We supply drive parts to builders of small robots, camera rigs and large model aircraft. They keep asking us for a giant-scale digital servo: a geared position drive that they bolt into their own machine, plug in and steer with pulses. Reckon on 5,000 a year. They won't pay much over 120 euros, so it has to leave our works for 45 or less.

It drops into their standard bay, a 60 x 30 mm cut-out with a notch 10 wide and 8 deep in one end for the lead. Four screws on 69 x 14 mm hold it through the usual rubber grommets, which need 6.6 mm openings. There is 45 mm of room below the mounting face and 30 above. Keep it under 180 g. Their links bolt on with M3 screws 12 mm from the axis, and some fit their own arms, so use the common 8 mm, 15-tooth spline. Supply is 6 V through the three-way 2.54 mm plug, whose contacts stand 3 A for long. The command is a 1 to 2 ms pulse at 50 Hz.

It should give 30 kgf cm (2.94 N m) at stall for up to 2 seconds, also through a single link, and hold 0.74 N m for as long as asked. Unloaded speed is 600 degrees a second. We need at least 150 degrees of travel, and a solid end before 110 degrees either side of centre that takes the full stall torque, so a fault can't wrench a linkage. It must know its position the moment it is switched on. Lost motion at the output should stay under 1.2 degrees. The machines run in dusty air up to 40 °C, but nobody hoses them down.

The designer's answer:

**A ratio with little room on either side**

The bay sets the motor. Behind 1.8 mm walls a 29 mm wide case leaves 25.4 mm, so I take a 24 mm can. A brushed iron-core motor of that size runs at 21,000 rpm on 6 V and gives 21 mN m at 8 A, about 20.3 after its own friction. A brushless motor would last longer but needs a three-phase bridge and its own commutation, and the 45 euros argue against that.

Speed and torque now squeeze the ratio. 600 degrees/s is 100 rpm, so it may not exceed 210. Four meshes at about 93% pass on 75%, so stall needs at least 2.94 / (0.0203 x 0.75) = 193. I settle on 201.5.

Three meshes would be cheaper. But no wheel can be much over 24 mm, and the last mesh needs coarse teeth: 12 to 33 at module 0.7 gives only 2.75. The other two would then need 8.6 each, and even with 13 teeth of module 0.3 that means a 111-tooth wheel, 33 mm across. So there are four meshes: 13:72, 14:56, 13:43 and 12:33.

A coaxial planetary drive also loses. The ratio takes three stages of about 5.9, and with three planets each that is thirteen gears against eight. The gears and motor would also stand behind the output shaft, where a sensor has to reach its foot. The bay offers length instead, so the motor stands upright at one end and the output at the other.

**Four meshes on two pins**

The first and third gears turn separately on one centre pin, 15.75 mm from the output. The second gear has its own pin 14 mm further on, above the motor. That pin needs a foot where the motor pinion already is, so a tower on the gear deck bridges the pinion, and the second wheel is a bell that hangs round the tower. The tower is cut back to let the first wheel go straight down past it. Where gears on neighbouring axes overlap without meshing, they stand 0.8 mm apart as drawn, and 0.4 when both float toward each other.

Tooth load decides the metals. I take force over face times module, times about 3 for the tooth form. At stall the first wheel sees about 70 MPa and the second 125, so both are free-cutting brass, turned and hobbed. The third wheel carries 107 N on 2.9 mm of face at module 0.5, about 220 MPa, and the output mesh comes out the same. Those are 16MnCr5, case-hardened, as are the three pinions that run on the pins. A hob can't cut a pinion close against a larger wheel, so each compound gear is a pinion pressed into its wheel. The pins are hardened 3 mm dowels, held at three of their four ends in brass bushes, with 0.3 mm of end float so that the mouldings can't pinch the gears.

**What one link does to the shaft**

2.94 N m at 12 mm is 245 N sideways, 11.1 mm above the middle of the upper bearing. Two bearings stacked 8 mm apart in the boss would be compact, but the link alone would put 245 x 19.1 / 8 = 585 N on the upper one. I spread them 22.3 mm: a 688 in the top cover and a 686 under the deck. The link then gives 367 and 122 N. The tooth force of 271 N adds 131 and 140, so under a link that pulls level with the disc's top they see at most about 500 and 260 N against static ratings of 590 and 440. Plain bushes would be cheaper, but their wear would go straight into lost motion, so I spend the ball bearings here and nowhere else.

The shaft is one piece with its wheel. The spline is shallow grooves in the full 8 mm, with a 6.6 mm root round the M4 thread. At stall that section carries 60 MPa in shear and 64 in bending, about 120 combined. The horn is turned from 6061, broached and anodised, with four M3 holes on a 24 mm circle. The 4.6 mm between disc and boss leaves room for a lock nut.

For the solid ends, a 3 mm grooved pin in the wheel's underside meets cradled ribs on the deck at 97 degrees each way. At 8 mm radius stall is 367 N, between 50 and 60 MPa in the plastic. It acts 5.5 mm above the middle of the lower bearing, which then takes at most 276 N from the pin and 140 from the teeth, some 340 in all against its 440, as the two forces lie 77 degrees apart. A strut backs each rib against the side wall. Ribs 3.4 mm thick and cradled right down to the deck would see about 105 MPa in their inside corner, and damp PA6-GF30 breaks at about that. So they are 4 mm thick, and the cradle ends 0.7 mm above the deck, over a rounded foot. That leaves 4 mm at the deck instead of 3, and about 105 x (3/4)² = 59 MPa. The controller turns back at 85 degrees and needs about 10 to brake.

**Reading the angle without pushing on the sensor**

A 220 degree potentiometer knows its place at switch-on and covers the 194 degrees between the stops. A magnet and a Hall chip would too, but the main board lies 12 mm below the shaft's foot, so they need a second board or a longer shaft. Fixed rigidly to the shaft, the potentiometer would take up every error of line in its own small bearing. So a floating acetal plate sits between: a tongue slides in a slot in the shaft's foot, and a socket slides crosswise on the potentiometer's flat. Both are pairs of spring leaves, drawn 0.04 mm into their faces, so the turn has no free play.

**Three mouldings, and how they go together**

Milling the case from aluminium would shed heat better, but at twice the density and with a deep, intricate middle piece to cut 5,000 times. I mould three pieces in PA6-GF30, each in a plain two-plate mould with drafted walls. The ears and the upper bearing share the top cover, so most of a link's pull goes straight into the mounting. The middle case has the deck, with motor and sensor screwed to it. Its lip centres the top cover, with 0.02 mm of play drawn on each side. Four 2.9 x 40 screws from below clamp the three together.

The motor goes up into its pocket, then the sensor with its plate; the gears follow from above, one by one, and the top cover closes over them. The board is soldered and tested outside the case, then folded in on ledges beside the motor. The motor's tags are soldered last, and the bottom cover closes the case. A rubber grommet, 4.6 mm high in a 4 mm notch, grips the lead. No wire crosses a moving joint. For service the same four screws open the case, but the wires have no plugs: the motor's tags are unsoldered first, and the board then folds out on the sensor's wires.

8 A for 2 s is 8 x √(2/15) = 2.9 A rms over 15 s, just inside the plug's lasting 3 A if nothing flows in the other 13 s. The current limit has to fold back to keep it there, and the plug's maker has to say whether the contacts bear the 8 A.

**Against the brief**

- Bay: met. The case is 59.5 x 29.5 at its widest below the ears, and the grommet's tail, 6.4 mm out, needs the notch. Slots are on 69 x 14, 6.6 wide.
- Height: met, 39.9 below the ears' underside and 25.6 above it.
- Mass: met, 162 g reckoned.
- Links, plug and supply: met as given.
- Spline: met for size, 8 mm and 15 teeth. The grooves' form has to be checked against the customers' own arms.
- Pulses: missed as yet. The board is drawn bare, and its circuit and program are still to be worked out.
- Plug current: at most 2.1 A at the held torque, met. The fold-back is to be tested.
- Stall torque: to be tested. It needs 19.5 mN m of the motor's 20.3, and the 75% is my estimate.
- Stall through one link: to be tested. The bearings stay within their ratings with the pull level with the disc's top, but I haven't worked out the ears and the upper bearing's moulded seat. A link mounted above the disc adds 11 N per mm to the upper bearing, which reaches its 590 N some 8 mm up, so the buyer has to tell us how high the links sit.
- Speed: to be tested. 21,000 / 201.5 gives 625 degrees/s before gear drag.
- Holding 0.74 N m at 40 °C: to be tested. 2.1 A moves that load, and 2.1² x 0.5 = 2.2 W should settle some 80 K over the air, right at the 120 °C I allow the winding. But copper that hot has 0.7 ohm, which makes it 3.1 W and too much. Once at rest, the controller therefore eases the current to what the load needs: 0.74 / 201.5 = 3.7 mN m takes 1.4 A, and 1.4² x 0.7 = 1.4 W settles some 50 K over the air. Sweeping without pause against that load makes the controller cut the current.
- Travel: met, 170 degrees.
- Solid ends: met for position, at 97 degrees. Strength at stall is to be tested, with some 60 MPa reckoned in the ribs' inside corners. A hit at full speed, which is just what a fault can bring, is missed: there is no clutch or buffer. The first wheel must therefore slip on its pinion a little above stall torque, by a spring that has yet to find room in so thin a wheel, since no press fit is that exact. The ribs and the lower bearing have to be worked out for that torque: the bearing reaches its 440 N some 30% above stall.
- Position at switch-on: met by the sensor, whose 220 degrees cover the 194 between the stops. The board that reads it is still to come.
- Lost motion: to be tested. I expect 0.7 degrees, and 1 at the wide end of the tolerances.
- Dust: to be tested. The seams are stepped and the bearings shielded, but nothing is sealed.
- 45 euros: not costed. The brushed motor, the potentiometer, the moulded case, the brass wheels and having only two ball bearings serve it.

**Open points**

The release of the model that follows waits for these:
- The slipping first wheel, which the model doesn't have yet, and the ribs and lower bearing worked out for its torque.
- The board's circuit and program. Easing the current at rest comes with the program.
- The ears and the upper bearing's seat, worked out for stall through one link.
- The cost, reckoned for 5,000 a year against the 45 euros.

design.py (build123d, millimetres) builds the pieces and their assembly, and ends with product, the parts list, where each made piece names the folder of its shop programs. Its other words: bodies: what moves as one, the first standing still; joins: how the copies of a body hold; joints: a tree, each at 0 in the pose drawn; stops: copies that meet at the end of a range; couples: gears, screws, belts and cables; cables: drawn only; order: each copy with the way it comes from, and how far; show: about six seconds of the product at work; stands: false if it is held, hung or bolted down; mounted: what a wall, door or bench holds; yearly: how many are made in a year; spec: the ratings, loads, sizes and flows of such a product; drives: what moves each axis; tools: tool points with their payload; tolerances: datums, sizes and fits that matter, by piece. Part 1 of 2:

FILE: design.py
"""Giant-scale digital servo, 30 kgf cm, with metal gears and an indirectly driven potentiometer."""

import functools
import math
from collections import namedtuple

from build123d import *


# ---------------------------------------------------------------- Case
LENGTH, WIDTH, HEIGHT = 59, 29, 56  # at the upper seam; height to the top of the boss
CORNER_R, WALL, DRAFT = 1.5, 1.8, 0.5
LOWER_SEAM, UPPER_SEAM, SEAM_BREAK = 7, 34.5, 0.2
SKIRT, LIP_H, LIP_PLAY, PILOT_PLAY = 0.85, 1.2, 0.1, 0.02  # both seams are stepped; the upper lip is the top cover's pilot
SCREW_X, SCREW_Y = 26, 11
SCREW_BOSS_R, SCREW_CLEAR, SCREW_PILOT, SCREW_PILOT_TOP = 2.9, 3.1, 2.3, (43.6, 45.8)  # the pilots follow the roof
RIB, ROOT_R, LEAD_IN = 1.2, 0.5, 0.3  # ribs, inside corners and lead-in chamfers

# Top cover
EAR_Z, EAR_T, EAR_SPAN, EAR_W, EAR_R = 39.9, 3.3, 80, 25, 0.7
SLOT_PITCH_X, SLOT_PITCH_Y, SLOT_D, SLOT_THROAT = 69, 14, 6.6, 4.5  # take the rubber grommets of a 60 x 30 servo bay
EAR_RIB_SPAN, EAR_RIB_W, EAR_RIB_H = 75.2, 2, 1.4
EAVES, LEDGE, ROOF, PLATFORM, TONGUE = 45, 49.6, 50.4, 50.8, 51.8  # heights
LEDGE_FROM, LEDGE_TO, LEDGE_BEND_R = -14, 22.3, (20, 3)
HUMP_FOOT, HUMP_FROM, HUMP_TO, HUMP_W = -25.8, -20.7, 2.8, 26.2  # a groove parts the hump from the platform
PLATFORM_FROM, PLATFORM_TO, PLATFORM_FOOT, PLATFORM_W = 4.2, 25.6, 28.8, 26.6
ROOF_DRAFT, ROOF_EDGE_R = 2, 0.5
BOSS_R, BOSS_DRAFT, TONGUE_W, TONGUE_EDGE_R = 11.3, 6, 6.2, 0.3
LABEL_X, LABEL_L, LABEL_W, LABEL_R, LABEL_T, LABEL_PLAY = -12.5, 13, 22.4, 1, 0.2, 0.2
CEILING = ROOF - WALL
BOSS_ROOF, SHAFT_HOLE = 1.6, 8.5

# Middle case
DECK = 32.4  # top of the gear deck
DECK_UNDER = DECK - WALL
POCKET_PLAY, POCKET_WALL, POCKET_END, POCKET_BACK, POCKET_FRONT = 0.2, 1.5, 10, 2.8, 7.7  # motor pocket
TOWER_D, TOWER_TOP, TOWER_ROOF, PINION_ROOM_D = 8.8, 40.5, 35.2, 5.6  # bridges the motor pinion
GEAR_1_ROOM = 0.3  # between gear 1 and the tower, all the way down
STOP_FACE, STOP_T, STOP_FOOT, STOP_FROM, STOP_TO = 1.1, 4, 0.7, 6, (11.5, 12.9)  # two ribs on the deck cradle the stop pin above a rounded foot; below the lip they run into the wall
STRUT_ANGLE, STRUT_FROM = 50, -4.5  # a strut backs each stop rib against the wall, on a tangent to gear 1's room
BOARD_REST_X, BOARD_REST_Y, BOARD_REST_T = (3, 20), 10.8, 1.5  # ledges and posts

# Bottom cover
BOTTOM_TAPER, BOTTOM_CORNER_R, FLOOR = 8, 2, 1.5
RELIEF_R, RELIEF_H = 3.3, 2.4

# ---------------------------------------------------------------- Gear train
Teeth = namedtuple("Teeth", "module count shift thinned pressure_angle", defaults=[20])
FAST, SLOW = 0.055, 0.025  # each gear's teeth are thinned by this much; with the pins' play the horn has 0.7 degrees of lost motion
MOTOR_PINION, WHEEL_1 = Teeth(0.3, 13, 0.4, SLOW), Teeth(0.3, 72, -0.4, FAST)
PINION_1, WHEEL_2 = Teeth(0.4, 14, 0.4, SLOW), Teeth(0.4, 56, -0.4, SLOW)
PINION_2, WHEEL_3 = Teeth(0.5, 13, 0.4, SLOW), Teeth(0.5, 43, -0.4, SLOW)
PINION_3, OUTPUT_WHEEL = Teeth(0.7, 12, 0.3, SLOW), Teeth(0.7, 33, -0.3, SLOW)

OUTPUT_X = 15
CENTRE_X = OUTPUT_X - PINION_3.module * (PINION_3.count + OUTPUT_WHEEL.count) / 2
OUTER_X = CENTRE_X - PINION_1.module * (PINION_1.count + WHEEL_2.count) / 2
MOTOR_X = CENTRE_X - MOTOR_PINION.module * (MOTOR_PINION.count + WHEEL_1.count) / 2
TRAVEL, COMMANDED = 97, 85  # degrees each way: to the stops, and as far as the controller goes; from full speed it brakes in 10

EDGE, END_PLAY, PRESS = 0.15, 0.1, 0.03  # edge break, gap at each thrust face, interference of each spigot
PIN_D, CENTRE_PIN_L, OUTER_PIN_L = 3, 20, 12  # ISO 8734 dowels, shut in between deck and cover, and so bought to a close length
PIN_PLAY, PIN_SLIP = 0.03, 0.01  # in a pinion, whose bore closes by 0.01 when its wheel is pressed on, and in a bush
FLOAT, OUTPUT_FLOAT = 3 * END_PLAY, 0.2  # end float of each pin with its gears, and of the output shaft
FACE_GAP = 0.8  # between gears that overlap and turn at different speeds; 0.4 is left when both float toward each other
BUSH_D, BUSH_L, BUSH_PRESS, BUSH_BOSS_D, BUSH_FLOOR, BUSH_PROUD = 5, 2.5, 0.05, 8, 0.9, 0.2  # knurled
SEAT_POSITION = 0.15  # the zone in which each moulded seat of the train lies, measured from the centre pin's
PIN_SEAT_BAND, BEARING_SEAT_BAND, MOTOR_SEAT_BAND = [-0.04, 0.04], [-0.06, 0.06], [-0.02, 0.06]  # on the seats' diameters
MOTOR_PINION_L = 3
WHEEL_1_W, WHEEL_2_W, WHEEL_3_W, OUTPUT_WHEEL_W = 1.5, 2, 3, 5.5
PINION_1_W, PINION_2_W, PINION_3_W = WHEEL_2_W + 2 * FACE_GAP - END_PLAY, 3.7, 5.7
SPIGOT_1_D, SPIGOT_2_D, SPIGOT_3_D, SPIGOT_2_L = 4.8, 5.4, 6.8, 2.25
BELL_D, BELL_BORE = 13, 9.4  # the hub of gear 2 reaches down round the tower

DECK_BUSH_Z = DECK + 0.35 - BUSH_L
GEAR_1_Z = DECK_BUSH_Z + BUSH_L + END_PLAY
GEAR_3_Z = GEAR_1_Z + WHEEL_1_W + PINION_1_W + END_PLAY
WHEEL_3_Z = GEAR_3_Z + PINION_3_W
COVER_BUSH_Z = WHEEL_3_Z + WHEEL_3_W + END_PLAY
WHEEL_2_Z = GEAR_1_Z + WHEEL_1_W + FACE_GAP
PINION_2_Z = TOWER_TOP + END_PLAY
BELL_H = PINION_2_Z + SPIGOT_2_L - WHEEL_2_Z
BELL_DEPTH = BELL_H - SPIGOT_2_L + 0.2
OUTER_PIN_Z = COVER_BUSH_Z + BUSH_L - FLOAT - OUTER_PIN_L
OUTPUT_WHEEL_Z = WHEEL_3_Z - FACE_GAP - OUTPUT_WHEEL_W

# Output shaft and its bearings (bore, outside, width)
UPPER_BEARING, LOWER_BEARING = (8, 16, 5), (6, 13, 5)  # 688 and 686, static ratings 590 and 440 N; a stall through one link gives them 500 and 260 N at most
RING_SHARE, BALL_SHARE, RACE_PLAY = 0.325, 0.6, 0.02  # a ring's and a ball's share of the section
RING_RELIEF, SEAT_PRESS = 0.3, 0.06  # each shoulder touches one ring only, and both bearings are shut in between shoulders
UPPER_BEARING_Z, LOWER_BEARING_Z = HEIGHT - BOSS_ROOF - UPPER_BEARING[2], DECK - LEAD_IN - LOWER_BEARING[2]
UPPER_SHOULDER_D, LOWER_SHOULDER_D, SHOULDER_R, SHAFT_FOOT = 8.8, 8, 0.5, 1.6  # the foot stands out below the lower bearing
OUTPUT_Z = LOWER_BEARING_Z - SHAFT_FOOT
STOP_PIN_R, STOP_PIN_L, STOP_HOLE_L = 8, 8, 4  # a grooved pin, driven to the floor of its hole in the wheel's underside
STOP_TOP = OUTPUT_WHEEL_Z - 0.5

# Indirect drive: the coupler slides along its tongue in the shaft's slot, and across that on the potentiometer's flat
DRIVE_W, DRIVE_H, DRIVE_OFFSET = 2.8, 2.4, 0.6  # tongue and slot lie off centre, so that they meet one way round only
COUPLER_D, COUPLER_H, COUPLER_SOCKET, COUPLER_FLOAT = 8, 3, 2, 0.3  # it floats by this much to each side, and endwise
LEAF_W, LEAF_T, LEAF_ROOT_R, PEG_D = 3.8, 0.8, 0.2, 1  # tongue and socket are each a pair of spring leaves; two pegs end the socket
LEAF_GRIP, LEAF_LEAN = 0.04, 0.1  # each leaf leans toward its flank, and its crest is drawn this far into it, so the turn has no play
COUPLER_Z = OUTPUT_Z - COUPLER_FLOAT - COUPLER_H

# ---------------------------------------------------------------- Horn
HORN_D, HORN_T, HORN_TOP, HORN_EDGE = 39, 2.4, 63, 0.2
LINK_R, LINK_HOLES, LINK_THREAD, HORN_ANGLE = 12, 4, 3, 39  # a link's screw takes a lock nut under the disc
HUB_D, HUB_R, HORN_H, HORN_WEB = 13, 0.8, 6.6, 1.8
SOCKET_BORE, SOCKET_MOUTH, SOCKET_RELIEF_D, CHIP_ROOM = 6.8, 8.6, 8.4, 1  # takes the 8 mm, 15-tooth spline flank on flank, a push fit once anodised
HORN_THREAD, HORN_PITCH = 4, 0.7
HORN_SCREW_L, HORN_SCREW_CLEAR, HORN_THREAD_L, HORN_HOLE_L = 8, 4.3, 7.5, 9
SHAFT_L = HORN_TOP - HORN_WEB - OUTPUT_Z
SPLINE_D, SPLINE_ROOT_D, SPLINE_TEETH, SPLINE_L = 7.95, 6.6, 15, 4.6  # the 8 mm, 15-tooth spline of giant servos: shallow grooves in the full shaft
GROOVE_R, GROOVE_FLARE, SOCKET_TIP = 0.5, 15, (135, 120)  # the grooves are milled, not shaped, so their roots are round
WHEEL_FROM, WHEEL_TO = OUTPUT_WHEEL_Z - OUTPUT_Z, OUTPUT_WHEEL_Z - OUTPUT_Z + OUTPUT_WHEEL_W  # along the shaft, from its foot
LOWER_JOURNAL_TO, UPPER_JOURNAL_FROM = SHAFT_FOOT + LOWER_BEARING[2], UPPER_BEARING_Z - OUTPUT_FLOAT - OUTPUT_Z
UPPER_JOURNAL_TO = UPPER_JOURNAL_FROM + OUTPUT_FLOAT + UPPER_BEARING[2] + LEAD_IN
SPLINE_STEP = 360 / SPLINE_TEETH  # the horn sits one tooth on

# ---------------------------------------------------------------- Electrics
MOTOR_D, MOTOR_L, MOTOR_BOSS_D, MOTOR_BOSS_L, MOTOR_SHAFT_D, MOTOR_SHAFT_L = 24, 25.5, 6.15, 1.5, 2, 5.3
MOTOR_SCREW_Y, MOTOR_THREAD, MOTOR_PITCH, MOTOR_THREAD_L, MOTOR_TAG_Y, MOTOR_TAG_L = 8.5, 2, 0.4, 4, 8, 1.6
ARMATURE_D, ARMATURE_L, ARMATURE_FROM = 15, 12, 6
MOTOR_Z = DECK_BUSH_Z - BUSH_FLOOR  # its front face
MOTOR_SEAT_D = MOTOR_BOSS_D + 0.02  # without draft: it sets the first mesh's centres
POT_D, POT_H, POT_PILOT_H, POT_LUG_T, POT_SCREW_Y, POT_BOSS_D, POT_SCREW_PILOT = 13, 4.5, 1.5, 0.8, 9, 4.6, 1.75
POT_SHAFT_D, POT_FLAT, POT_TAG_X, POT_TAG_L, POT_TAG_PITCH = 4, 3, 5, 1.8, 2
POT_Z = COUPLER_Z - END_PLAY  # its face
POT_LUG_Z = POT_Z - POT_PILOT_H
BOARD_Z, BOARD_T, BOARD_FROM, BOARD_TO, BOARD_W, BOARD_R = 12, 1.2, 0.4, 27.6, 25.2, 1
BOARD_NOTCH_X, BOARD_NOTCH_Y = SCREW_X - SCREW_BOSS_R - 0.2, SCREW_Y - SCREW_BOSS_R - 0.2
LEAD_PAD_X, MOTOR_PAD_X, POT_PAD_X, POT_PAD_Y = 21.5, (10.6, 15.8), 3.8, -8
MOTOR_WIRE_D, POT_WIRE_D = 1.3, 0.9

CORE_D = 1.5  # each of the lead's three cores
LEAD_LOOP_X, LEAD_LOOP_Y, LEAD_LOOP_R = 160, -3, 32  # the lead is 300 long and lies in one loop
PLUG_AT = (107, -14, 0)
GROMMET_W, GROMMET_H, GROMMET_PINCH, GROMMET_RIM, GROMMET_FLANGE, GROMMET_WAIST, GROMMET_TAIL = 7, 4, 0.6, 0.8, 1.1, 2.3, 5
GROMMET_BORE = (3 * CORE_D + 0.1, CORE_D + 0.1)
GROMMET_X = LENGTH / 2 + 0.3  # where its outer flange begins
PLUG_L, PLUG_W, PLUG_H, PLUG_PITCH = 14.5, 8, 2.7, 2.54  # JR pattern, for a 2.54 mm pin header

# Screws: thread, length, head diameter, height of the head's side, head height
CASE_SCREW, HORN_SCREW = (2.9, 40, 5.5, 1.4, 2.4), (HORN_THREAD, HORN_SCREW_L, 7.8, 1.1, 2.5)
MOTOR_SCREW, POT_SCREW = (MOTOR_THREAD, 6, 4, 0.7, 1.6), (2.2, 6.5, 4.2, 1.05, 1.8)

ON_FLOOR = (Align.CENTER, Align.CENTER, Align.MIN)
HANGING = (Align.CENTER, Align.CENTER, Align.MAX)


# ---------------------------------------------------------------- Shared shapes
def lean(height, angle=DRAFT):
    """How far a drafted wall moves over that height."""
    return height * math.tan(math.radians(angle))


def polar(radius, degrees):
    return radius * math.cos(math.radians(degrees)), radius * math.sin(math.radians(degrees))


def level(z):
    return Plane.XY.offset(z)


def case_plan(inset=0):
    """The case's outline, drawn in by inset."""
    with BuildSketch(mode=Mode.PRIVATE) as plan:
        RectangleRounded(LENGTH - 2 * inset, WIDTH - 2 * inset, max(CORNER_R - inset, 0.6))
    return plan.sketch


def corner_plan(radius):
    """Four corner pieces, each rounded about a case screw and running out past the walls."""
    reach = 7
    with BuildSketch(mode=Mode.PRIVATE) as plan:
        with GridLocations(2 * (SCREW_X - radius + reach), 2 * (SCREW_Y - radius + reach), 2, 2):
            RectangleRounded(2 * reach, 2 * reach, radius)
    return plan.sketch


def room_plan(inset=WALL, corner=SCREW_BOSS_R):
    """The room inside the walls and between the four screw bosses."""
    with BuildSketch(mode=Mode.PRIVATE) as plan:
        Rectangle(LENGTH - 2 * inset, WIDTH - 2 * inset)
        add(corner_plan(corner), mode=Mode.SUBTRACT)
        at_wall = [v for v in plan.vertices() if abs(v.X) > LENGTH / 2 - inset - 0.01 or abs(v.Y) > WIDTH / 2 - inset - 0.01]
        fillet(at_wall, 2 * ROOT_R)
    return plan.sketch


def drafted(plan, z, height, angle=DRAFT):
    """A plan laid at z and extruded up or down by height; its sides lean in by angle."""
    prisms = []
    for face in plan.faces():
        with BuildPart(mode=Mode.PRIVATE) as prism:
            with BuildSketch(level(z)):
                add(face)
            extrude(amount=height)
            draft([f for f in prism.faces() if f.bounding_box().size.Z > 0.01], level(z), math.copysign(1, height) * angle)
        prisms.append(prism.part)
    return prisms


def ridge(outline, width):
    """A side view (x, z) that is width wide at its top, with drafted flanks."""
    low, high = min(z for _, z in outline), max(z for _, z in outline)
    with BuildPart(mode=Mode.PRIVATE) as solid:
        with BuildSketch(Plane.XZ):
            with BuildLine():
                Polyline(*outline, close=True)
            make_face()
        extrude(amount=WIDTH, both=True)
        with BuildSketch(Plane.YZ):
            with Locations((0, low - 1)):
                Trapezoid(width + 2 * lean(high - low + 1, ROOF_DRAFT), high - low + 2, 90 - ROOF_DRAFT, align=(Align.CENTER, Align.MIN))
        extrude(amount=LENGTH, both=True, mode=Mode.INTERSECT)
    return solid.part


def turned(outline):
    """The half section (r, z) of a round piece, ready to revolve."""
    with BuildSketch(Plane.XZ, mode=Mode.PRIVATE) as section:
        with BuildLine():
            Polyline(*outline, close=True)
        make_face()
    return section.sketch


def circle_at(builder, radius, z):
    return [e for e in builder.edges().filter_by(GeomType.CIRCLE) if abs(e.radius - radius) < 0.01 and abs(e.arc_center.Z - z) < 0.01]


def ring_outline(bore, outside, length, edge=EDGE):
    """Half section of a ring with all four edges broken."""
    a, b = bore / 2, outside / 2
    return [(a, edge), (a + edge, 0), (b - edge, 0), (b, edge), (b, length - edge), (b - edge, length), (a + edge, length), (a, length - edge)]


def ring_t(bearing):
    """How thick each ring of a ball bearing is."""
    return RING_SHARE * (bearing[1] - bearing[0]) / 2


def tip_d(teeth):
    return teeth.module * (teeth.count + 2 + 2 * teeth.shift)


def root_d(teeth):
    return teeth.module * (teeth.count - 2.5 + 2 * teeth.shift)


def base_d(teeth):
    return teeth.module * teeth.count * math.cos(math.radians(teeth.pressure_angle))


def half_tooth(teeth, radius):
    """Half the angle of an involute tooth at that radius, in degrees."""
    def involute(r):
        pressure = math.acos(min(base_d(teeth) / 2 / r, 1))
        return math.tan(pressure) - pressure

    pitch_r = teeth.module * teeth.count / 2
    thick = teeth.module * (math.pi / 2 + 2 * teeth.shift * math.tan(math.radians(teeth.pressure_angle))) - teeth.thinned
    return math.degrees(thick / 2 / pitch_r + involute(pitch_r) - involute(radius))


def tooth_gaps(teeth, z=0):
    """All the gaps of a gear, at height z; one tooth points along +x."""
    root, out = root_d(teeth) / 2, tip_d(teeth) / 2 + 0.15 * teeth.module
    start = max(root, base_d(teeth) / 2)
    radii = [start + (out - start) * k for k in (0, 0.12, 0.35, 0.65, 1)]
    half_gap = [180 / teeth.count - half_tooth(teeth, r) for r in radii]
    with BuildSketch(mode=Mode.PRIVATE) as gap:
        with BuildLine():
            for side in (1, -1):
                Spline(*[polar(r, side * a) for r, a in zip(radii, half_gap)])
                if start > root:
                    Line(polar(root, side * half_gap[0]), polar(start, side * half_gap[0]))
            ThreePointArc(polar(root, -half_gap[0]), (root, 0), polar(root, half_gap[0]))
            ThreePointArc(polar(out, -half_gap[-1]), (out, 0), polar(out, half_gap[-1]))
        make_face()
    with BuildSketch(level(z), mode=Mode.PRIVATE) as gaps:
        with PolarLocations(0, teeth.count, 180 / teeth.count):
            add(gap.sketch)
    return gaps.sketch


def groove_flank():
    """One side of a spline groove that lies on +x: its root, where the root's round ends, and a point beyond the shaft."""
    centre = SPLINE_ROOT_D / 2 + GROOVE_R
    x, y = polar(GROOVE_R, 90 + GROOVE_FLARE)
    run, rise = polar(GROOVE_R, GROOVE_FLARE)
    return (SPLINE_ROOT_D / 2, 0), (centre + x, y), (centre + x + run, y + rise)


def socket_outline():
    """Corners of the horn's splined socket: its teeth lie on the grooves' flanks."""
    _, start, (x, y) = groove_flank()
    flank = [(SPLINE_ROOT_D / 2 + GROOVE_R + u, v) for u, v in (polar(GROOVE_R, a) for a in SOCKET_TIP)] + [start, (0.7 * x + 0.3 * start[0], 0.7 * y + 0.3 * start[1])]
    side = [(math.hypot(u, v), math.degrees(math.atan2(v, u))) for u, v in flank]
    tooth = [(r, -a) for r, a in side[::-1]] + side
    return [polar(r, a + (k + 0.5) * SPLINE_STEP) for k in range(SPLINE_TEETH) for r, a in tooth]


def meshed(wheel, wheel_angle, toward, pinion):
    """The angle at which a pinion, lying in that direction from its wheel, meshes with it."""
    return toward + 180 + 180 / pinion.count - (wheel_angle - toward) * wheel.count / pinion.count


# ---------------------------------------------------------------- Top cover
@functools.cache
def top_cover_skin():
    """The top cover's outside, solid. It is widest under the ears, where its mould parts."""
    with BuildPart(mode=Mode.PRIVATE) as hump:
        add(ridge([(HUMP_FOOT, EAVES), (HUMP_TO + lean(ROOF - EAVES, ROOF_DRAFT), EAVES), (HUMP_TO, ROOF), (HUMP_FROM, ROOF)], HUMP_W))
        fillet([e for e in hump.edges() if e.center().Z > EAVES + 1 and e.center().X < HUMP_TO - 1], ROOF_EDGE_R)
    with BuildPart(mode=Mode.PRIVATE) as platform:
        step = PLATFORM_FROM - lean(PLATFORM - EAVES, ROOF_DRAFT)
        add(ridge([(step, EAVES), (PLATFORM_FOOT, EAVES), (PLATFORM_TO, PLATFORM), (PLATFORM_FROM, PLATFORM)], PLATFORM_W))
        fillet([e for e in platform.edges().filter_by(Axis.Y) if e.center().Z > LEDGE and e.center().X > OUTPUT_X], 4 * ROOF_EDGE_R)
    with BuildPart(mode=Mode.PRIVATE) as tongue:
        with BuildSketch(level(LEDGE)):
            SlotCenterPoint((PLATFORM_FROM, 0), (CENTRE_X, 0), TONGUE_W)
        extrude(amount=TONGUE - LEDGE, taper=ROOF_DRAFT)
        fillet(tongue.edges().group_by(Axis.Z)[-1], TONGUE_EDGE_R)
    with BuildPart(mode=Mode.PRIVATE) as skin:
        # Walls and sloping ledges
        with BuildSketch(level(EAR_Z)):
            add(case_plan(-lean(EAR_Z - UPPER_SEAM)))
        extrude(amount=HEIGHT - EAR_Z, taper=DRAFT)
        with BuildSketch(Plane.XZ):
            end = LENGTH / 2 + 0.2
            Polygon((-end, EAR_Z - 1), (end, EAR_Z - 1), (end, EAVES), (LEDGE_TO, LEDGE), (LEDGE_FROM, LEDGE), (-end, EAVES), align=None)
        extrude(amount=WIDTH, both=True, mode=Mode.INTERSECT)
        breaks = skin.edges().filter_by(Axis.Y).group_by(Axis.Z)[-1].sort_by(Axis.X)
        fillet(breaks[0], LEDGE_BEND_R[0])
        fillet(skin.edges().filter_by(Axis.Y).group_by(Axis.Z)[-1].sort_by(Axis.X)[-1], LEDGE_BEND_R[1])
        fillet([e for e in skin.edges() if e.bounding_box().min.Z > EAVES - 1 and not (abs(e.center().Y) < 1 and abs(e.center().X) < LENGTH / 2 - 1)], ROOF_EDGE_R)
        extrude(skin.faces().sort_by(Axis.Z)[0], amount=EAR_Z - UPPER_SEAM, taper=DRAFT)
        chamfer(skin.edges().group_by(Axis.Z)[0], SEAM_BREAK)
        add([hump.part, platform.part])
        # Output boss, and the tongue over the centre pin
        with BuildSketch(level(EAVES)):
            with Locations((OUTPUT_X, 0)):
                Circle(BOSS_R + lean(PLATFORM - EAVES, BOSS_DRAFT))
        extrude(amount=HEIGHT - EAVES, taper=BOSS_DRAFT)
        fillet(skin.edges().group_by(Axis.Z)[-1], ROOF_EDGE_R)
        add(tongue.part)
        # Ears, each with two open slots and a rib
        with BuildSketch(level(EAR_Z)):
            RectangleRounded(EAR_SPAN, EAR_W, EAR_R)
            with GridLocations(SLOT_PITCH_X, SLOT_PITCH_Y, 2, 2):
                Circle(SLOT_D / 2, mode=Mode.SUBTRACT)
            with GridLocations(EAR_SPAN, SLOT_PITCH_Y, 2, 2):
                Rectangle(EAR_SPAN - SLOT_PITCH_X, SLOT_THROAT, mode=Mode.SUBTRACT)
        extrude(amount=EAR_T, taper=DRAFT)
        with BuildSketch(level(EAR_Z + EAR_T)):
            Rectangle(EAR_RIB_SPAN, EAR_RIB_W)
        extrude(amount=EAR_RIB_H, taper=ROOF_DRAFT)
        # Recess for the label
        with BuildSketch(level(ROOF)):
            with Locations((LABEL_X, 0)):
                RectangleRounded(LABEL_L + 2 * LABEL_PLAY, LABEL_W + 2 * LABEL_PLAY, LABEL_R + LABEL_PLAY)
        extrude(amount=-LABEL_T, mode=Mode.SUBTRACT)
    return skin.part


@functools.cache
def top_cover_room():
    """All that is hollow in the top cover."""
    seat_r, seat_top = (UPPER_BEARING[1] - SEAT_PRESS) / 2, UPPER_BEARING_Z + UPPER_BEARING[2]
    land_r, rebate_top, bush_face = seat_r - ring_t(UPPER_BEARING) + 0.1, UPPER_SEAM + LIP_H, COVER_BUSH_Z + BUSH_PROUD
    with BuildPart(mode=Mode.PRIVATE) as room:
        # Gear room, a wall's thickness under ledges and roof
        with BuildSketch(Plane.XZ):
            end = LENGTH / 2
            Polygon((-end, UPPER_SEAM), (end, UPPER_SEAM), (end, EAVES - WALL), (LEDGE_TO - 0.5, LEDGE - WALL), (LEDGE_FROM + 0.5, LEDGE - WALL), (-end, EAVES - WALL), align=None)
        extrude(amount=WIDTH, both=True)
        add(ridge([(HUMP_FOOT + 0.6, EAVES - WALL), (PLATFORM_FOOT - 1.1, EAVES - WALL), (PLATFORM_TO - 0.9, CEILING), (HUMP_FROM + 0.8, CEILING)], HUMP_W - 2 * WALL))
        add(drafted(room_plan(), UPPER_SEAM, ROOF - UPPER_SEAM), mode=Mode.INTERSECT)
        fillet([e for e in room.edges().group_by(Axis.Z)[-1] if e.length > WIDTH / 2 and e.center().X < OUTER_X], 2 * ROOT_R)
        with BuildSketch(level(UPPER_SEAM)):
            add(case_plan(SKIRT + 0.1))
        extrude(amount=LIP_H, taper=DRAFT)
        # The upper bearing's seat fills the boss
        seat = [(0, CEILING), (seat_r + LEAD_IN, CEILING), (seat_r, CEILING + 2 * LEAD_IN), (seat_r, seat_top), (land_r, seat_top),
                (land_r - 0.1, seat_top + RING_RELIEF), (SHAFT_HOLE / 2 + 0.05, seat_top + RING_RELIEF), (SHAFT_HOLE / 2, HEIGHT), (0, HEIGHT)]
        revolve(Pos(OUTPUT_X, 0) * turned(seat), Axis((OUTPUT_X, 0, 0), (0, 0, 1)))
        # Bosses for the pin bushes, tied by a rib
        with BuildSketch(level(CEILING)):
            with Locations((OUTER_X, 0), (CENTRE_X, 0)):
                Circle(BUSH_BOSS_D / 2)
            with Locations(((OUTER_X + CENTRE_X) / 2, 0)):
                Rectangle(CENTRE_X - OUTER_X, RIB)
        extrude(amount=bush_face - CEILING, taper=ROOF_DRAFT, mode=Mode.SUBTRACT)
        with Locations((OUTER_X, 0, bush_face), (CENTRE_X, 0, bush_face)):
            Cylinder(BUSH_D / 2, COVER_BUSH_Z + BUSH_L - bush_face, align=ON_FLOOR)
            Cone(BUSH_D / 2 + LEAD_IN, BUSH_D / 2, LEAD_IN, align=ON_FLOOR)
        with Locations((CENTRE_X, 0, bush_face)):
            Cylinder(PIN_D / 2 + 0.1, DECK_BUSH_Z + CENTRE_PIN_L + FLOAT - bush_face, align=ON_FLOOR)
        # Pilot holes for the case screws
        for x, top in zip((-SCREW_X, SCREW_X), SCREW_PILOT_TOP):
            with Locations((x, -SCREW_Y, rebate_top), (x, SCREW_Y, rebate_top)):
                Cone(SCREW_PILOT / 2, SCREW_PILOT / 2 - lean(top - rebate_top, 0.6), top - rebate_top, align=ON_FLOOR)
                Cone(SCREW_PILOT / 2 + LEAD_IN, SCREW_PILOT / 2 - LEAD_IN, 2 * LEAD_IN, align=ON_FLOOR)
    return room.part


@functools.cache
def make_top_cover():
    with BuildPart() as cover:
        add(top_cover_skin())
        add(top_cover_room(), mode=Mode.SUBTRACT)
    return cover.part


# ---------------------------------------------------------------- Middle case
MIDDLE_FLARE = lean(UPPER_SEAM - LOWER_SEAM)  # it widens toward its open end


def stop_plan(reach):
    """A rib behind the stop pin's place at the end of its travel, from the lower bearing outward, and its strut."""
    with BuildSketch(mode=Mode.PRIVATE) as plan:
        with Locations(Location((OUTPUT_X, 0), TRAVEL)):
            with Locations((STOP_FROM, STOP_FACE)):
                Rectangle(WIDTH / 2, STOP_T, align=(Align.MIN, Align.MIN))
            Circle(LOWER_BEARING[1] / 2 + LEAD_IN, mode=Mode.SUBTRACT)
        with Locations(Location((CENTRE_X, 0), STRUT_ANGLE)):
            with Locations((tip_d(WHEEL_1) / 2 + GEAR_1_ROOM, STRUT_FROM)):
                Rectangle(WALL, WIDTH / 2, align=(Align.MIN, Align.MIN))
        Rectangle(LENGTH, 2 * reach, mode=Mode.INTERSECT)
    return plan.sketch


@functools.cache
def middle_case_skin():
    """The middle case's outside with the top of the gear deck, solid."""
    lip_top, seat_r = UPPER_SEAM + LIP_H, (LOWER_BEARING[1] - SEAT_PRESS) / 2
    with BuildPart(mode=Mode.PRIVATE) as tower:  # carries the outer pin, and is cut back for gear 1
        with Locations((OUTER_X, 0, DECK)):
            Cone(TOWER_D / 2, TOWER_D / 2 - lean(TOWER_TOP - DECK, 1), TOWER_TOP - DECK, align=ON_FLOOR)
        with Locations((CENTRE_X, 0, DECK)):
            clear = tip_d(WHEEL_1) / 2 + GEAR_1_ROOM
            Cone(clear, clear + lean(TOWER_TOP - DECK), TOWER_TOP - DECK, align=ON_FLOOR, mode=Mode.SUBTRACT)
    with BuildPart(mode=Mode.PRIVATE) as foot:  # rounds a stop rib's root, under the pin's path
        with Locations(Location((OUTPUT_X, 0, DECK), (0, 0, TRAVEL))):
            with Locations((STOP_TO[1], STOP_FACE - STOP_FOOT, STOP_FOOT)):
                Box(STOP_TO[1] - LOWER_BEARING[1] / 2 - LEAD_IN, 2 * STOP_FOOT, 2 * STOP_FOOT, align=(Align.MAX, Align.MIN, Align.MAX))
                Cylinder(STOP_FOOT + 0.05, WIDTH, rotation=(0, -90, 0), mode=Mode.SUBTRACT)
    with BuildPart(mode=Mode.PRIVATE) as cradle:
        with Locations((OUTPUT_X, 0, DECK + STOP_FOOT)):
            with Locations(polar(STOP_PIN_R, TRAVEL)):
                Cylinder(PIN_D / 2, STOP_TOP - DECK, align=ON_FLOOR)
        fillet(cradle.edges().group_by(Axis.Z)[0], ROOT_R)
    with BuildPart(mode=Mode.PRIVATE) as stops:
        add(drafted(stop_plan(STOP_TO[0]), DECK, STOP_TOP - DECK, 1))
        add(drafted(stop_plan(STOP_TO[1]), DECK, lip_top - DECK, 1))
        add(foot.part)
        add(cradle.part, mode=Mode.SUBTRACT)
        mirror(about=Plane.XZ)
    with BuildPart(mode=Mode.PRIVATE) as skin:
        with BuildSketch(level(LOWER_SEAM)):
            add(case_plan(-MIDDLE_FLARE))
        extrude(amount=UPPER_SEAM - LOWER_SEAM, taper=DRAFT)
        chamfer(skin.edges().group_by(Axis.Z)[-1], SEAM_BREAK)
        # Lip and recessed deck
        with BuildSketch(level(UPPER_SEAM)):
            add(case_plan(SKIRT + 0.1 + PILOT_PLAY))
        extrude(amount=LIP_H, taper=DRAFT)
        chamfer(skin.edges().group_by(Axis.Z)[-1], LEAD_IN)
        add(drafted(room_plan(WALL + 0.1), lip_top, DECK - lip_top, 1), mode=Mode.SUBTRACT)
        fillet(skin.edges().filter_by_position(Axis.Z, DECK - 0.01, DECK + 0.01), ROOT_R)
        add([tower.part, stops.part])
        # Seats of the lower bearing, of the outer pin and of the centre pin's bush
        with Locations((OUTPUT_X, 0, DECK)):
            Cylinder(seat_r, DECK - LOWER_BEARING_Z, align=HANGING, mode=Mode.SUBTRACT)
            Cone(seat_r, seat_r + LEAD_IN, LEAD_IN, align=HANGING, mode=Mode.SUBTRACT)
        with Locations((OUTER_X, 0, TOWER_TOP)):
            CounterSinkHole(PIN_D / 2, PIN_D / 2 + EDGE, TOWER_TOP - OUTER_PIN_Z, 90)
        with Locations((CENTRE_X, 0, DECK)):
            Cylinder(BUSH_BOSS_D / 2, 0.2, align=ON_FLOOR)
        with Locations((CENTRE_X, 0, DECK + 0.2)):
            Hole(BUSH_D / 2, DECK + 0.2 - DECK_BUSH_Z)
        chamfer(circle_at(skin, BUSH_D / 2, DECK + 0.2), LEAD_IN)
    return skin.part


@functools.cache
def middle_case_room():
    """All that is hollow under the deck, and the holes through it."""
    pocket_r, inside = MOTOR_D / 2 + POCKET_PLAY, WIDTH / 2 - WALL
    tube_r, land_r = LOWER_BEARING[1] / 2 + WALL, LOWER_BEARING[1] / 2 - ring_t(LOWER_BEARING) + 0.1
    with BuildPart(mode=Mode.PRIVATE) as room:
        add(drafted(room_plan(WALL - MIDDLE_FLARE, SCREW_BOSS_R - 0.1), LOWER_SEAM, DECK_UNDER - LOWER_SEAM))
        fillet(room.edges().group_by(Axis.Z)[-1], ROOT_R)
        with BuildSketch(level(LOWER_SEAM)):
            add(case_plan(SKIRT - MIDDLE_FLARE))
        extrude(amount=LIP_H, taper=DRAFT)
        # Round wall of the motor's pocket; the wires pass under it
        with BuildSketch(level(DECK_UNDER)):
            with Locations((MOTOR_X, 0)):
                Circle(pocket_r + POCKET_WALL)
                with Locations((-POCKET_BACK, 0)):
                    Rectangle(POCKET_BACK + POCKET_FRONT, 2 * (inside + 1.2), align=(Align.MIN, Align.CENTER))
                    Rectangle(WIDTH, WIDTH, align=(Align.MAX, Align.CENTER), mode=Mode.SUBTRACT)
                Circle(pocket_r, mode=Mode.SUBTRACT)
        extrude(amount=POCKET_END - DECK_UNDER, taper=DRAFT, mode=Mode.SUBTRACT)
        # Pad that the motor is drawn against, and the boss under the centre bush
        with BuildSketch(level(DECK_UNDER)):
            with Locations((MOTOR_X, 0)):
                Circle(MOTOR_SEAT_D / 2 + WALL)
                SlotCenterToCenter(2 * MOTOR_SCREW_Y, 2 * MOTOR_THREAD + 0.6, rotation=90)
            with Locations((CENTRE_X, 0)):
                Circle(BUSH_BOSS_D / 2)
        extrude(amount=MOTOR_Z - DECK_UNDER, taper=1, mode=Mode.SUBTRACT)
        # Tube round the lower bearing and the coupler; its mouth centres the potentiometer, between two screw bosses
        with BuildSketch(level(DECK_UNDER)):
            with Locations((OUTPUT_X, POT_SCREW_Y)):
                Circle(POT_BOSS_D / 2)
                Rectangle(RIB + 0.2, inside + 0.6 - POT_SCREW_Y, align=(Align.CENTER, Align.MIN))
            mirror(about=Plane.XZ)
            with Locations((OUTPUT_X, 0)):
                Circle(tube_r)
        extrude(amount=POT_LUG_Z - DECK_UNDER, taper=DRAFT, mode=Mode.SUBTRACT)
        mouth = POT_D / 2 + 0.05
        bore = [(0, POT_LUG_Z), (mouth + LEAD_IN, POT_LUG_Z), (mouth, POT_LUG_Z + LEAD_IN), (mouth - lean(POT_PILOT_H), POT_Z + END_PLAY), (land_r + 0.05, POT_Z + 1),
                (land_r, LOWER_BEARING_Z), (0, LOWER_BEARING_Z)]
        revolve(Pos(OUTPUT_X, 0) * turned(bore), Axis((OUTPUT_X, 0, 0), (0, 0, 1)))
        with Locations((OUTPUT_X, POT_SCREW_Y, POT_LUG_Z), (OUTPUT_X, -POT_SCREW_Y, POT_LUG_Z)):
            Cone(POT_SCREW_PILOT / 2, POT_SCREW_PILOT / 2 - lean(DECK_UNDER - POT_LUG_Z), DECK_UNDER - POT_LUG_Z, align=ON_FLOOR)
            Cone(POT_SCREW_PILOT / 2 + LEAD_IN, POT_SCREW_PILOT / 2 - LEAD_IN, 2 * LEAD_IN, align=ON_FLOOR)
        # Four ledges for the board
        with BuildSketch(level(DECK_UNDER)):
            with Locations(*[(x, BOARD_REST_Y) for x in BOARD_REST_X]):
                Rectangle(BOARD_REST_T, inside + 0.8 - BOARD_REST_Y, align=(Align.CENTER, Align.MIN))
            mirror(about=Plane.XZ)
        extrude(amount=BOARD_Z + BOARD_T - DECK_UNDER, taper=DRAFT, mode=Mode.SUBTRACT)
        # Holes: motor boss and pinion, motor screws, case screws
        with Locations((MOTOR_X, 0, MOTOR_Z)):
            Cylinder(MOTOR_SEAT_D / 2, MOTOR_BOSS_L + LEAD_IN, align=ON_FLOOR)
            Cone(PINION_ROOM_D / 2 + lean(TOWER_ROOF - MOTOR_Z), PINION_ROOM_D / 2, TOWER_ROOF - MOTOR_Z, align=ON_FLOOR)
            Cone(MOTOR_SEAT_D / 2 + LEAD_IN, MOTOR_SEAT_D / 2 - LEAD_IN, 2 * LEAD_IN, align=ON_FLOOR)
            with GridLocations(0, 2 * MOTOR_SCREW_Y, 1, 2):
                Cone(MOTOR_THREAD / 2 + 0.15, MOTOR_THREAD / 2 + 0.1, DECK - MOTOR_Z, align=ON_FLOOR)
        with Locations(level(LOWER_SEAM + LIP_H)):
            with GridLocations(2 * SCREW_X, 2 * SCREW_Y, 2, 2):
                Cone(SCREW_CLEAR / 2 + MIDDLE_FLARE, SCREW_CLEAR / 2, UPPER_SEAM - LOWER_SEAM, align=ON_FLOOR)
        # Upper half of the lead's notch
        with BuildSketch(level(LOWER_SEAM)):
            with Locations((LENGTH / 2, 0)):
                Rectangle(4 * WALL, GROMMET_W)
        extrude(amount=GROMMET_H / 2, taper=3)
    return room.part


@functools.cache
def make_middle_case():
    with BuildPart() as case:
        add(middle_case_skin())
        add(middle_case_room(), mode=Mode.SUBTRACT)
    return case.part


# ---------------------------------------------------------------- Bottom cover
@functools.cache
def bottom_cover_skin():
    """The bottom cover's outside below the seam, solid, with its corner reliefs."""
    with BuildPart(mode=Mode.PRIVATE) as skin:
        with BuildSketch(level(LOWER_SEAM)):
            RectangleRounded(LENGTH, WIDTH, BOTTOM_CORNER_R)
        extrude(amount=-LOWER_SEAM, taper=BOTTOM_TAPER)
        fillet(skin.edges().group_by(Axis.Z)[0], ROOF_EDGE_R)
        add(drafted(corner_plan(RELIEF_R), 0, RELIEF_H, ROOF_DRAFT), mode=Mode.SUBTRACT)
    return skin.part


@functools.cache
def make_bottom_cover():
    lip_top, inset = LOWER_SEAM + LIP_H, WALL - MIDDLE_FLARE
    with BuildPart(mode=Mode.PRIVATE) as tray:
        with BuildSketch(level(LOWER_SEAM)):
            RectangleRounded(LENGTH - 2 * inset, WIDTH - 2 * inset, 1.5)
        extrude(amount=FLOOR - LOWER_SEAM, taper=BOTTOM_TAPER)
        fillet(tray.edges().group_by(Axis.Z)[0], ROOT_R)
        with BuildSketch(level(LOWER_SEAM)):
            RectangleRounded(LENGTH - 2 * inset, WIDTH - 2 * inset, 1.5)
        extrude(amount=LIP_H, taper=-DRAFT)
        add(drafted(corner_plan(RELIEF_R + FLOOR), FLOOR, RELIEF_H, ROOF_DRAFT), mode=Mode.SUBTRACT)
        add(drafted(corner_plan(SCREW_BOSS_R), FLOOR, lip_top - FLOOR, 1), mode=Mode.SUBTRACT)
    with BuildPart() as cover:
        add(bottom_cover_skin())
        with BuildSketch(level(LOWER_SEAM)):
            add(case_plan(SKIRT - MIDDLE_FLARE + LIP_PLAY))
        extrude(amount=LIP_H, taper=DRAFT)
        add(tray.part, mode=Mode.SUBTRACT)
        # Four posts that hold the board against its ledges
        with BuildSketch(level(FLOOR)):
            with Locations(*[(x, BOARD_REST_Y - 0.4) for x in BOARD_REST_X]):
                Rectangle(BOARD_REST_T, WIDTH / 2 - 1.1 - BOARD_REST_Y + 0.4, align=(Align.CENTER, Align.MIN))
            mirror(about=Plane.XZ)
        extrude(amount=lip_top - FLOOR, taper=1)
        with BuildSketch(level(lip_top)):
            with Locations(*[(x, BOARD_REST_Y - 0.2) for x in BOARD_REST_X]):
                Rectangle(BOARD_REST_T - 0.3, BOARD_W / 2 - BOARD_REST_Y + 0.2, align=(Align.CENTER, Align.MIN))
            mirror(about=Plane.XZ)
        extrude(amount=BOARD_Z - lip_top, taper=1)
        # Screw holes, and the lower half of the lead's notch
        with Locations(level(RELIEF_H)):
            with GridLocations(2 * SCREW_X, 2 * SCREW_Y, 2, 2):
                Cone(SCREW_CLEAR / 2, SCREW_CLEAR / 2 + lean(lip_top - RELIEF_H, 1), lip_top - RELIEF_H, align=ON_FLOOR, mode=Mode.SUBTRACT)
        add(bottom_cover_notch(), mode=Mode.SUBTRACT)
    return cover.part


def bottom_cover_notch():
    with BuildPart(mode=Mode.PRIVATE) as notch:
        with BuildSketch(level(LOWER_SEAM + LIP_H)):
            with Locations((LENGTH / 2, 0)):
                Rectangle(4 * WALL, GROMMET_W + 2 * lean(LIP_H, 3))
        extrude(amount=-LIP_H - GROMMET_H / 2, taper=3)
    return notch.part


def make_label():
    with BuildPart() as label:
        with BuildSketch():
            RectangleRounded(LABEL_L, LABEL_W, LABEL_R)
        extrude(amount=LABEL_T)
    return label.part


@functools.cache
def make_grommet():
    """Lies along x; its origin is where the outer flange begins."""
    with BuildPart() as grommet:
        with BuildSketch(Plane.YZ):
            RectangleRounded(GROMMET_W - 0.2, GROMMET_H + GROMMET_PINCH, 0.5)
        extrude(amount=-GROMMET_WAIST)
        with BuildSketch(Plane.YZ, Plane.YZ.offset(-GROMMET_WAIST - GROMMET_FLANGE)):
            RectangleRounded(GROMMET_W + 2 * GROMMET_RIM, GROMMET_H + 2 * GROMMET_RIM, 1)
        extrude(amount=GROMMET_FLANGE)
        with BuildSketch(Plane.YZ.offset(GROMMET_FLANGE)):
            RectangleRounded(GROMMET_W + 0.2, GROMMET_H + 0.2, 1.6)
        extrude(amount=GROMMET_TAIL, taper=4)
        with BuildSketch(Plane.YZ):
            SlotOverall(*GROMMET_BORE)
        extrude(amount=2 * GROMMET_TAIL, both=True, mode=Mode.SUBTRACT)
    return grommet.part


# ---------------------------------------------------------------- Gears
def plain_gear(teeth, bore, width):
    with BuildPart() as gear:
        revolve(turned(ring_outline(bore, tip_d(teeth), width)), Axis.Z)
        extrude(tooth_gaps(teeth), amount=width, mode=Mode.SUBTRACT)
    return gear.part


def pinion(teeth, width, spigot_d, spigot_l):
    """A pinion on a spigot that is pressed into its wheel; it runs on a pin."""
    bore, spigot, tip, top = (PIN_D + PIN_PLAY) / 2, (spigot_d + PRESS) / 2, tip_d(teeth) / 2, spigot_l + width
    with BuildPart() as gear:
        revolve(turned([(bore, EDGE), (bore + EDGE, 0), (spigot - EDGE, 0), (spigot, EDGE), (spigot, spigot_l), (tip - EDGE, spigot_l), (tip, spigot_l + EDGE),
                        (tip, top - EDGE), (tip - EDGE, top), (bore + EDGE, top), (bore, top - EDGE)]), Axis.Z)
        extrude(tooth_gaps(teeth, spigot_l), amount=width, mode=Mode.SUBTRACT)
    return gear.part


def make_motor_pinion():
    return plain_gear(MOTOR_PINION, MOTOR_SHAFT_D, MOTOR_PINION_L)


def make_wheel_1():
    return plain_gear(WHEEL_1, SPIGOT_1_D, WHEEL_1_W)


def make_pinion_1():
    return pinion(PINION_1, PINION_1_W, SPIGOT_1_D, WHEEL_1_W)


def make_wheel_2():
    tip, hub, bell, bore = tip_d(WHEEL_2) / 2, BELL_D / 2, BELL_BORE / 2, SPIGOT_2_D / 2
    with BuildPart() as gear:
        revolve(turned([(bell, LEAD_IN), (bell + LEAD_IN, 0), (tip - EDGE, 0), (tip, EDGE), (tip, WHEEL_2_W - EDGE), (tip - EDGE, WHEEL_2_W), (hub, WHEEL_2_W),
                        (hub, BELL_H - LEAD_IN), (hub - LEAD_IN, BELL_H), (bore + EDGE, BELL_H), (bore, BELL_H - EDGE), (bore, BELL_DEPTH), (bell, BELL_DEPTH)]), Axis.Z)
        extrude(tooth_gaps(WHEEL_2), amount=WHEEL_2_W, mode=Mode.SUBTRACT)
    return gear.part


def make_pinion_2():
    return pinion(PINION_2, PINION_2_W, SPIGOT_2_D, SPIGOT_2_L)


def make_wheel_3():
    return plain_gear(WHEEL_3, SPIGOT_3_D, WHEEL_3_W)


def make_pinion_3():
    return pinion(PINION_3, PINION_3_W, SPIGOT_3_D, WHEEL_3_W)


def make_output_gear():
    """One piece with its shaft: slotted foot, lower journal, wheel, upper journal and spline."""
    tip, spline, lower, upper = tip_d(OUTPUT_WHEEL) / 2, SPLINE_D / 2, LOWER_BEARING[0] / 2, UPPER_BEARING[0] / 2
    under, over = LOWER_SHOULDER_D / 2, UPPER_SHOULDER_D / 2
    root, start, end = groove_flank()
    with BuildSketch(mode=Mode.PRIVATE) as groove:
        with BuildLine():
            ThreePointArc(start, root, (start[0], -start[1]))
            Polyline(start, end, (end[0], -end[1]), (start[0], -start[1]))
        make_face()
    with BuildPart() as gear:
        revolve(turned([(0, 0), (lower - LEAD_IN, 0), (lower, LEAD_IN), (lower, LOWER_JOURNAL_TO), (under, LOWER_JOURNAL_TO), (under, WHEEL_FROM),
                        (tip - LEAD_IN, WHEEL_FROM), (tip, WHEEL_FROM + LEAD_IN), (tip, WHEEL_TO - LEAD_IN), (tip - LEAD_IN, WHEEL_TO), (over, WHEEL_TO),
                        (over, UPPER_JOURNAL_FROM), (upper, UPPER_JOURNAL_FROM), (upper, UPPER_JOURNAL_TO), (spline, UPPER_JOURNAL_TO + LEAD_IN),
                        (spline, SHAFT_L - LEAD_IN), (spline - LEAD_IN, SHAFT_L), (0, SHAFT_L)]), Axis.Z)
        fillet(circle_at(gear, under, WHEEL_FROM) + circle_at(gear, over, WHEEL_TO), SHOULDER_R)
        extrude(tooth_gaps(OUTPUT_WHEEL, WHEEL_FROM), amount=OUTPUT_WHEEL_W, mode=Mode.SUBTRACT)
        with BuildSketch(level(SHAFT_L)):
            with PolarLocations(0, SPLINE_TEETH, SPLINE_STEP / 2):
                add(groove.sketch)
        extrude(amount=SPLINE_L, dir=(0, 0, -1), mode=Mode.SUBTRACT)
        with Locations((DRIVE_OFFSET, 0)):
            Box(DRIVE_W, LOWER_BEARING[0], DRIVE_H, align=ON_FLOOR, mode=Mode.SUBTRACT)
        with Locations((0, 0, SHAFT_L)):
            Hole(HORN_THREAD / 2, HORN_THREAD_L)
        with Locations(Plane((STOP_PIN_R, 0, WHEEL_FROM), z_dir=(0, 0, -1))):
            CounterSinkHole(PIN_D / 2, PIN_D / 2 + EDGE, STOP_HOLE_L, 90)
    return gear.part


def make_pin_bush():
    with BuildPart() as bush:
        revolve(turned(ring_outline(PIN_D + PIN_SLIP, BUSH_D + BUSH_PRESS, BUSH_L)), Axis.Z)
    return bush.part


def leaf_section(flank, toward, root, height):
    """A spring leaf that stands at height root, reaches up or down by height, and presses in the direction toward on the face at flank."""
    reach, way = abs(height), math.copysign(1, height)
    outline = [(-LEAF_LEAN, 0), (0, reach - LEAD_IN), (-LEAD_IN, reach), (lean(reach, 1) - LEAF_T, reach), (-LEAF_LEAN - LEAF_T, 0)]
    with BuildSketch(mode=Mode.PRIVATE) as section:
        with BuildLine():
            Polyline(*[(flank + toward * (LEAF_GRIP + u), root + way * v) for u, v in outline], close=True)
        make_face()
    return section.sketch


def make_coupler():
    """The floating drive plate: a split tongue along y above, a sprung socket along x below. Only the leaves' crests bear, so it passes on nothing but the turn."""
    with BuildPart() as coupler:
        with Locations((0, 0, COUPLER_SOCKET)):
            Cone(COUPLER_D / 2, COUPLER_D / 2 - lean(COUPLER_H - COUPLER_SOCKET, 1), COUPLER_H - COUPLER_SOCKET, align=ON_FLOOR)
        # Tongue: two leaves spread into the shaft's slot
        with BuildSketch(Plane.XZ):
            for side in (-1, 1):
                add(leaf_section(DRIVE_OFFSET + side * DRIVE_W / 2, side, COUPLER_H, DRIVE_H))
        extrude(amount=LEAF_W / 2, dir=(0, 1, 0), both=True)
        # Socket: one leaf on the potentiometer's flat, one on the round behind it
        with BuildSketch(Plane.YZ):
            add(leaf_section(POT_FLAT - POT_SHAFT_D / 2, -1, COUPLER_SOCKET, -COUPLER_SOCKET))
            add(leaf_section(-POT_SHAFT_D / 2, 1, COUPLER_SOCKET, -COUPLER_SOCKET))
        extrude(amount=LEAF_W / 2, dir=(1, 0, 0), both=True)
        roots = coupler.edges().filter_by(GeomType.LINE).filter_by_position(Axis.Z, COUPLER_SOCKET - 0.01, COUPLER_H + 0.01)
        fillet([e for e in roots if abs(e.length - LEAF_W) < 0.01], LEAF_ROOT_R)
        # Pegs that centre it until the tongue has found its slot
        with Locations((0, 0, COUPLER_SOCKET)):
            with GridLocations(POT_SHAFT_D + 2 * COUPLER_FLOAT + PEG_D, 0, 2, 1):
                Cone(PEG_D / 2 - lean(COUPLER_SOCKET, 1), PEG_D / 2, COUPLER_SOCKET - LEAD_IN, align=HANGING)
    return coupler.part


# ---------------------------------------------------------------- Horn and board
def make_horn():
    rim, hub, under, web = HORN_D / 2, HUB_D / 2, HORN_H - HORN_T, HORN_H - HORN_WEB
    bore, mouth, relief, clear = SOCKET_BORE / 2, SOCKET_MOUTH / 2, SOCKET_RELIEF_D / 2, HORN_SCREW_CLEAR / 2
    with BuildPart() as horn:
        revolve(turned([(bore, mouth - bore), (mouth, 0), (hub - LEAD_IN, 0), (hub, LEAD_IN), (hub, under), (rim - HORN_EDGE, under), (rim, under + HORN_EDGE),
                        (rim, HORN_H - HORN_EDGE), (rim - HORN_EDGE, HORN_H), (clear, HORN_H), (clear, web), (relief, web), (relief, web - CHIP_ROOM), (bore, web - CHIP_ROOM)]), Axis.Z)
        fillet(circle_at(horn, hub, under), HUB_R)
        with BuildSketch():
            Polygon(*socket_outline(), align=None)
        extrude(amount=web - CHIP_ROOM, mode=Mode.SUBTRACT)
        with Locations(level(HORN_H)):
            with PolarLocations(LINK_R, LINK_HOLES, HORN_ANGLE - SPLINE_STEP):
                Hole(LINK_THREAD / 2)
    return horn.part

def make_board():
    """Notched for the two screw channels at the lead end."""
    with BuildPart() as board:
        with BuildSketch() as plan:
            with Locations((BOARD_FROM, 0)):
                Rectangle(BOARD_NOTCH_X - BOARD_FROM, BOARD_W, align=(Align.MIN, Align.CENTER))
                Rectangle(BOARD_TO - BOARD_FROM, 2 * BOARD_NOTCH_Y, align=(Align.MIN, Align.CENTER))
            fillet(plan.vertices(), BOARD_R)
        extrude(amount=BOARD_T)
    return board.part


# ---------------------------------------------------------------- Bought parts
def make_screw(d, length, head_d, side, head_h, point=0.12):
    """Pan head with a cross recess; the tip tapers over point x d."""
    tip = d / 2 - min(point, 0.41) * d
    with BuildPart() as screw:
        with BuildSketch(Plane.XZ):
            with BuildLine():
                Polyline((0, head_h), (0, -length), (tip, -length), (d / 2, point * d - length), (d / 2, 0), (head_d / 2, 0), (head_d / 2, side))
                RadiusArc((head_d / 2, side), (0.36 * head_d, side + 0.62 * (head_h - side)), -0.16 * head_d)
                TangentArc((0, head_h), (0.36 * head_d, side + 0.62 * (head_h - side)), tangent=(1, 0))
            make_face()
        revolve(axis=Axis.Z)
        with BuildSketch(Plane.XZ, Plane.YZ):
            Polygon((-0.27 * head_d, head_h), (-0.07 * head_d, 0.3 * head_h), (0.07 * head_d, 0.3 * head_h), (0.27 * head_d, head_h), align=None)
        extrude(amount=0.06 * head_d, both=True, mode=Mode.SUBTRACT)
    return screw.part


def make_dowel(d, length):
    with BuildPart() as dowel:
        Cylinder(d / 2, length, align=ON_FLOOR)
        chamfer(dowel.edges().filter_by(GeomType.CIRCLE), d / 10)
    return dowel.part


def make_inner_ring(bearing):
    bore, outside, width = bearing
    with BuildPart() as ring:
        revolve(turned(ring_outline(bore, bore + 2 * ring_t(bearing), width)), Axis.Z)
        with Locations((0, 0, width / 2)):
            Torus((bore + outside) / 4, BALL_SHARE * (outside - bore) / 4 + RACE_PLAY, mode=Mode.SUBTRACT)
    return ring.part


def make_outer_ring(bearing):
    """With its shields, and its balls as one ring"""
    bore, outside, width = bearing
    a, b, land, top = bore / 2 + ring_t(bearing) + 0.05, outside / 2, outside / 2 - ring_t(bearing), width - RING_RELIEF
    with BuildPart() as ring:
        revolve(turned([(a, RING_RELIEF), (land, RING_RELIEF), (land, 0), (b - EDGE, 0), (b, EDGE), (b, width - EDGE), (b - EDGE, width), (land, width), (land, top), (a, top)]), Axis.Z)
        with Locations((0, 0, width / 2)):
            Torus((bore + outside) / 4, BALL_SHARE * (outside - bore) / 4)
    return ring.part


def make_motor():
    """The can, with its front face at z = 0 and two solder tags behind."""
    with BuildPart() as motor:
        Cylinder(MOTOR_D / 2, MOTOR_L, align=HANGING)
        fillet(motor.edges().filter_by(GeomType.CIRCLE), 0.8)
        Cylinder(MOTOR_BOSS_D / 2, MOTOR_BOSS_L, align=ON_FLOOR)
        with Locations((0, 0, -MOTOR_L)):
            Cylinder(MOTOR_BOSS_D / 2, MOTOR_BOSS_L, align=HANGING)
            with GridLocations(0, 2 * MOTOR_TAG_Y, 1, 2):
                Box(0.4, 2, MOTOR_TAG_L, align=HANGING)
        with Locations((0, 0, MOTOR_BOSS_L)):
            Cylinder(MOTOR_SHAFT_D / 2 + 0.03, MOTOR_L, align=HANGING, mode=Mode.SUBTRACT)
        with Locations((0, 0, 0.4 - ARMATURE_FROM)):
            Cylinder(ARMATURE_D / 2 + 0.4, ARMATURE_L + 0.8, align=HANGING, mode=Mode.SUBTRACT)
        with GridLocations(0, 2 * MOTOR_SCREW_Y, 1, 2):
            Cylinder(MOTOR_THREAD / 2, MOTOR_THREAD_L, align=HANGING, mode=Mode.SUBTRACT)
    return motor.part


def make_motor_rotor():
    """Armature and shaft, knurled where the pinion sits."""
    r, knurl, start = MOTOR_SHAFT_D / 2, (MOTOR_SHAFT_D + PRESS) / 2, MOTOR_SHAFT_L - MOTOR_PINION_L
    with BuildPart() as rotor:
        revolve(turned([(0, MOTOR_BOSS_L - MOTOR_L + END_PLAY), (r, MOTOR_BOSS_L - MOTOR_L + END_PLAY), (r, start), (knurl, start), (knurl, MOTOR_SHAFT_L - EDGE),
                        (r - EDGE, MOTOR_SHAFT_L), (0, MOTOR_SHAFT_L)]), Axis.Z)
        with Locations((0, 0, -ARMATURE_FROM)):
            Cylinder(ARMATURE_D / 2, ARMATURE_L, align=HANGING)
    return rotor.part


def make_potentiometer():
    """The body, with its face at z = 0, two lugs and three solder tags."""
    with BuildPart() as pot:
        Cylinder(POT_D / 2, POT_H, align=HANGING)
        chamfer(pot.edges().group_by(Axis.Z)[-1], LEAD_IN)
        with BuildSketch(level(-POT_PILOT_H)):
            SlotCenterToCenter(2 * POT_SCREW_Y, POT_BOSS_D, rotation=90)
            with GridLocations(0, 2 * POT_SCREW_Y, 1, 2):
                Circle(POT_SCREW[0] / 2 + 0.1, mode=Mode.SUBTRACT)
        extrude(amount=-POT_LUG_T)
        with Locations((POT_TAG_X, 0, -POT_H)):
            with GridLocations(0, POT_TAG_PITCH, 1, 3):
                Box(0.4, 1, POT_TAG_L, align=HANGING)
        Cylinder(POT_SHAFT_D / 2 + 0.03, POT_H - 1, align=HANGING, mode=Mode.SUBTRACT)
    return pot.part


def make_potentiometer_shaft():
    with BuildPart() as shaft:
        Cylinder(POT_SHAFT_D / 2, POT_H - 1 - END_PLAY, align=HANGING)
        Cylinder(POT_SHAFT_D / 2, END_PLAY + COUPLER_SOCKET - COUPLER_FLOAT, align=ON_FLOOR)
        chamfer(shaft.edges().group_by(Axis.Z)[-1], EDGE)
        with Locations((0, POT_FLAT - POT_SHAFT_D / 2)):
            Box(POT_SHAFT_D, POT_SHAFT_D, COUPLER_H, align=(Align.CENTER, Align.MIN, Align.MIN), mode=Mode.SUBTRACT)
    return shaft.part
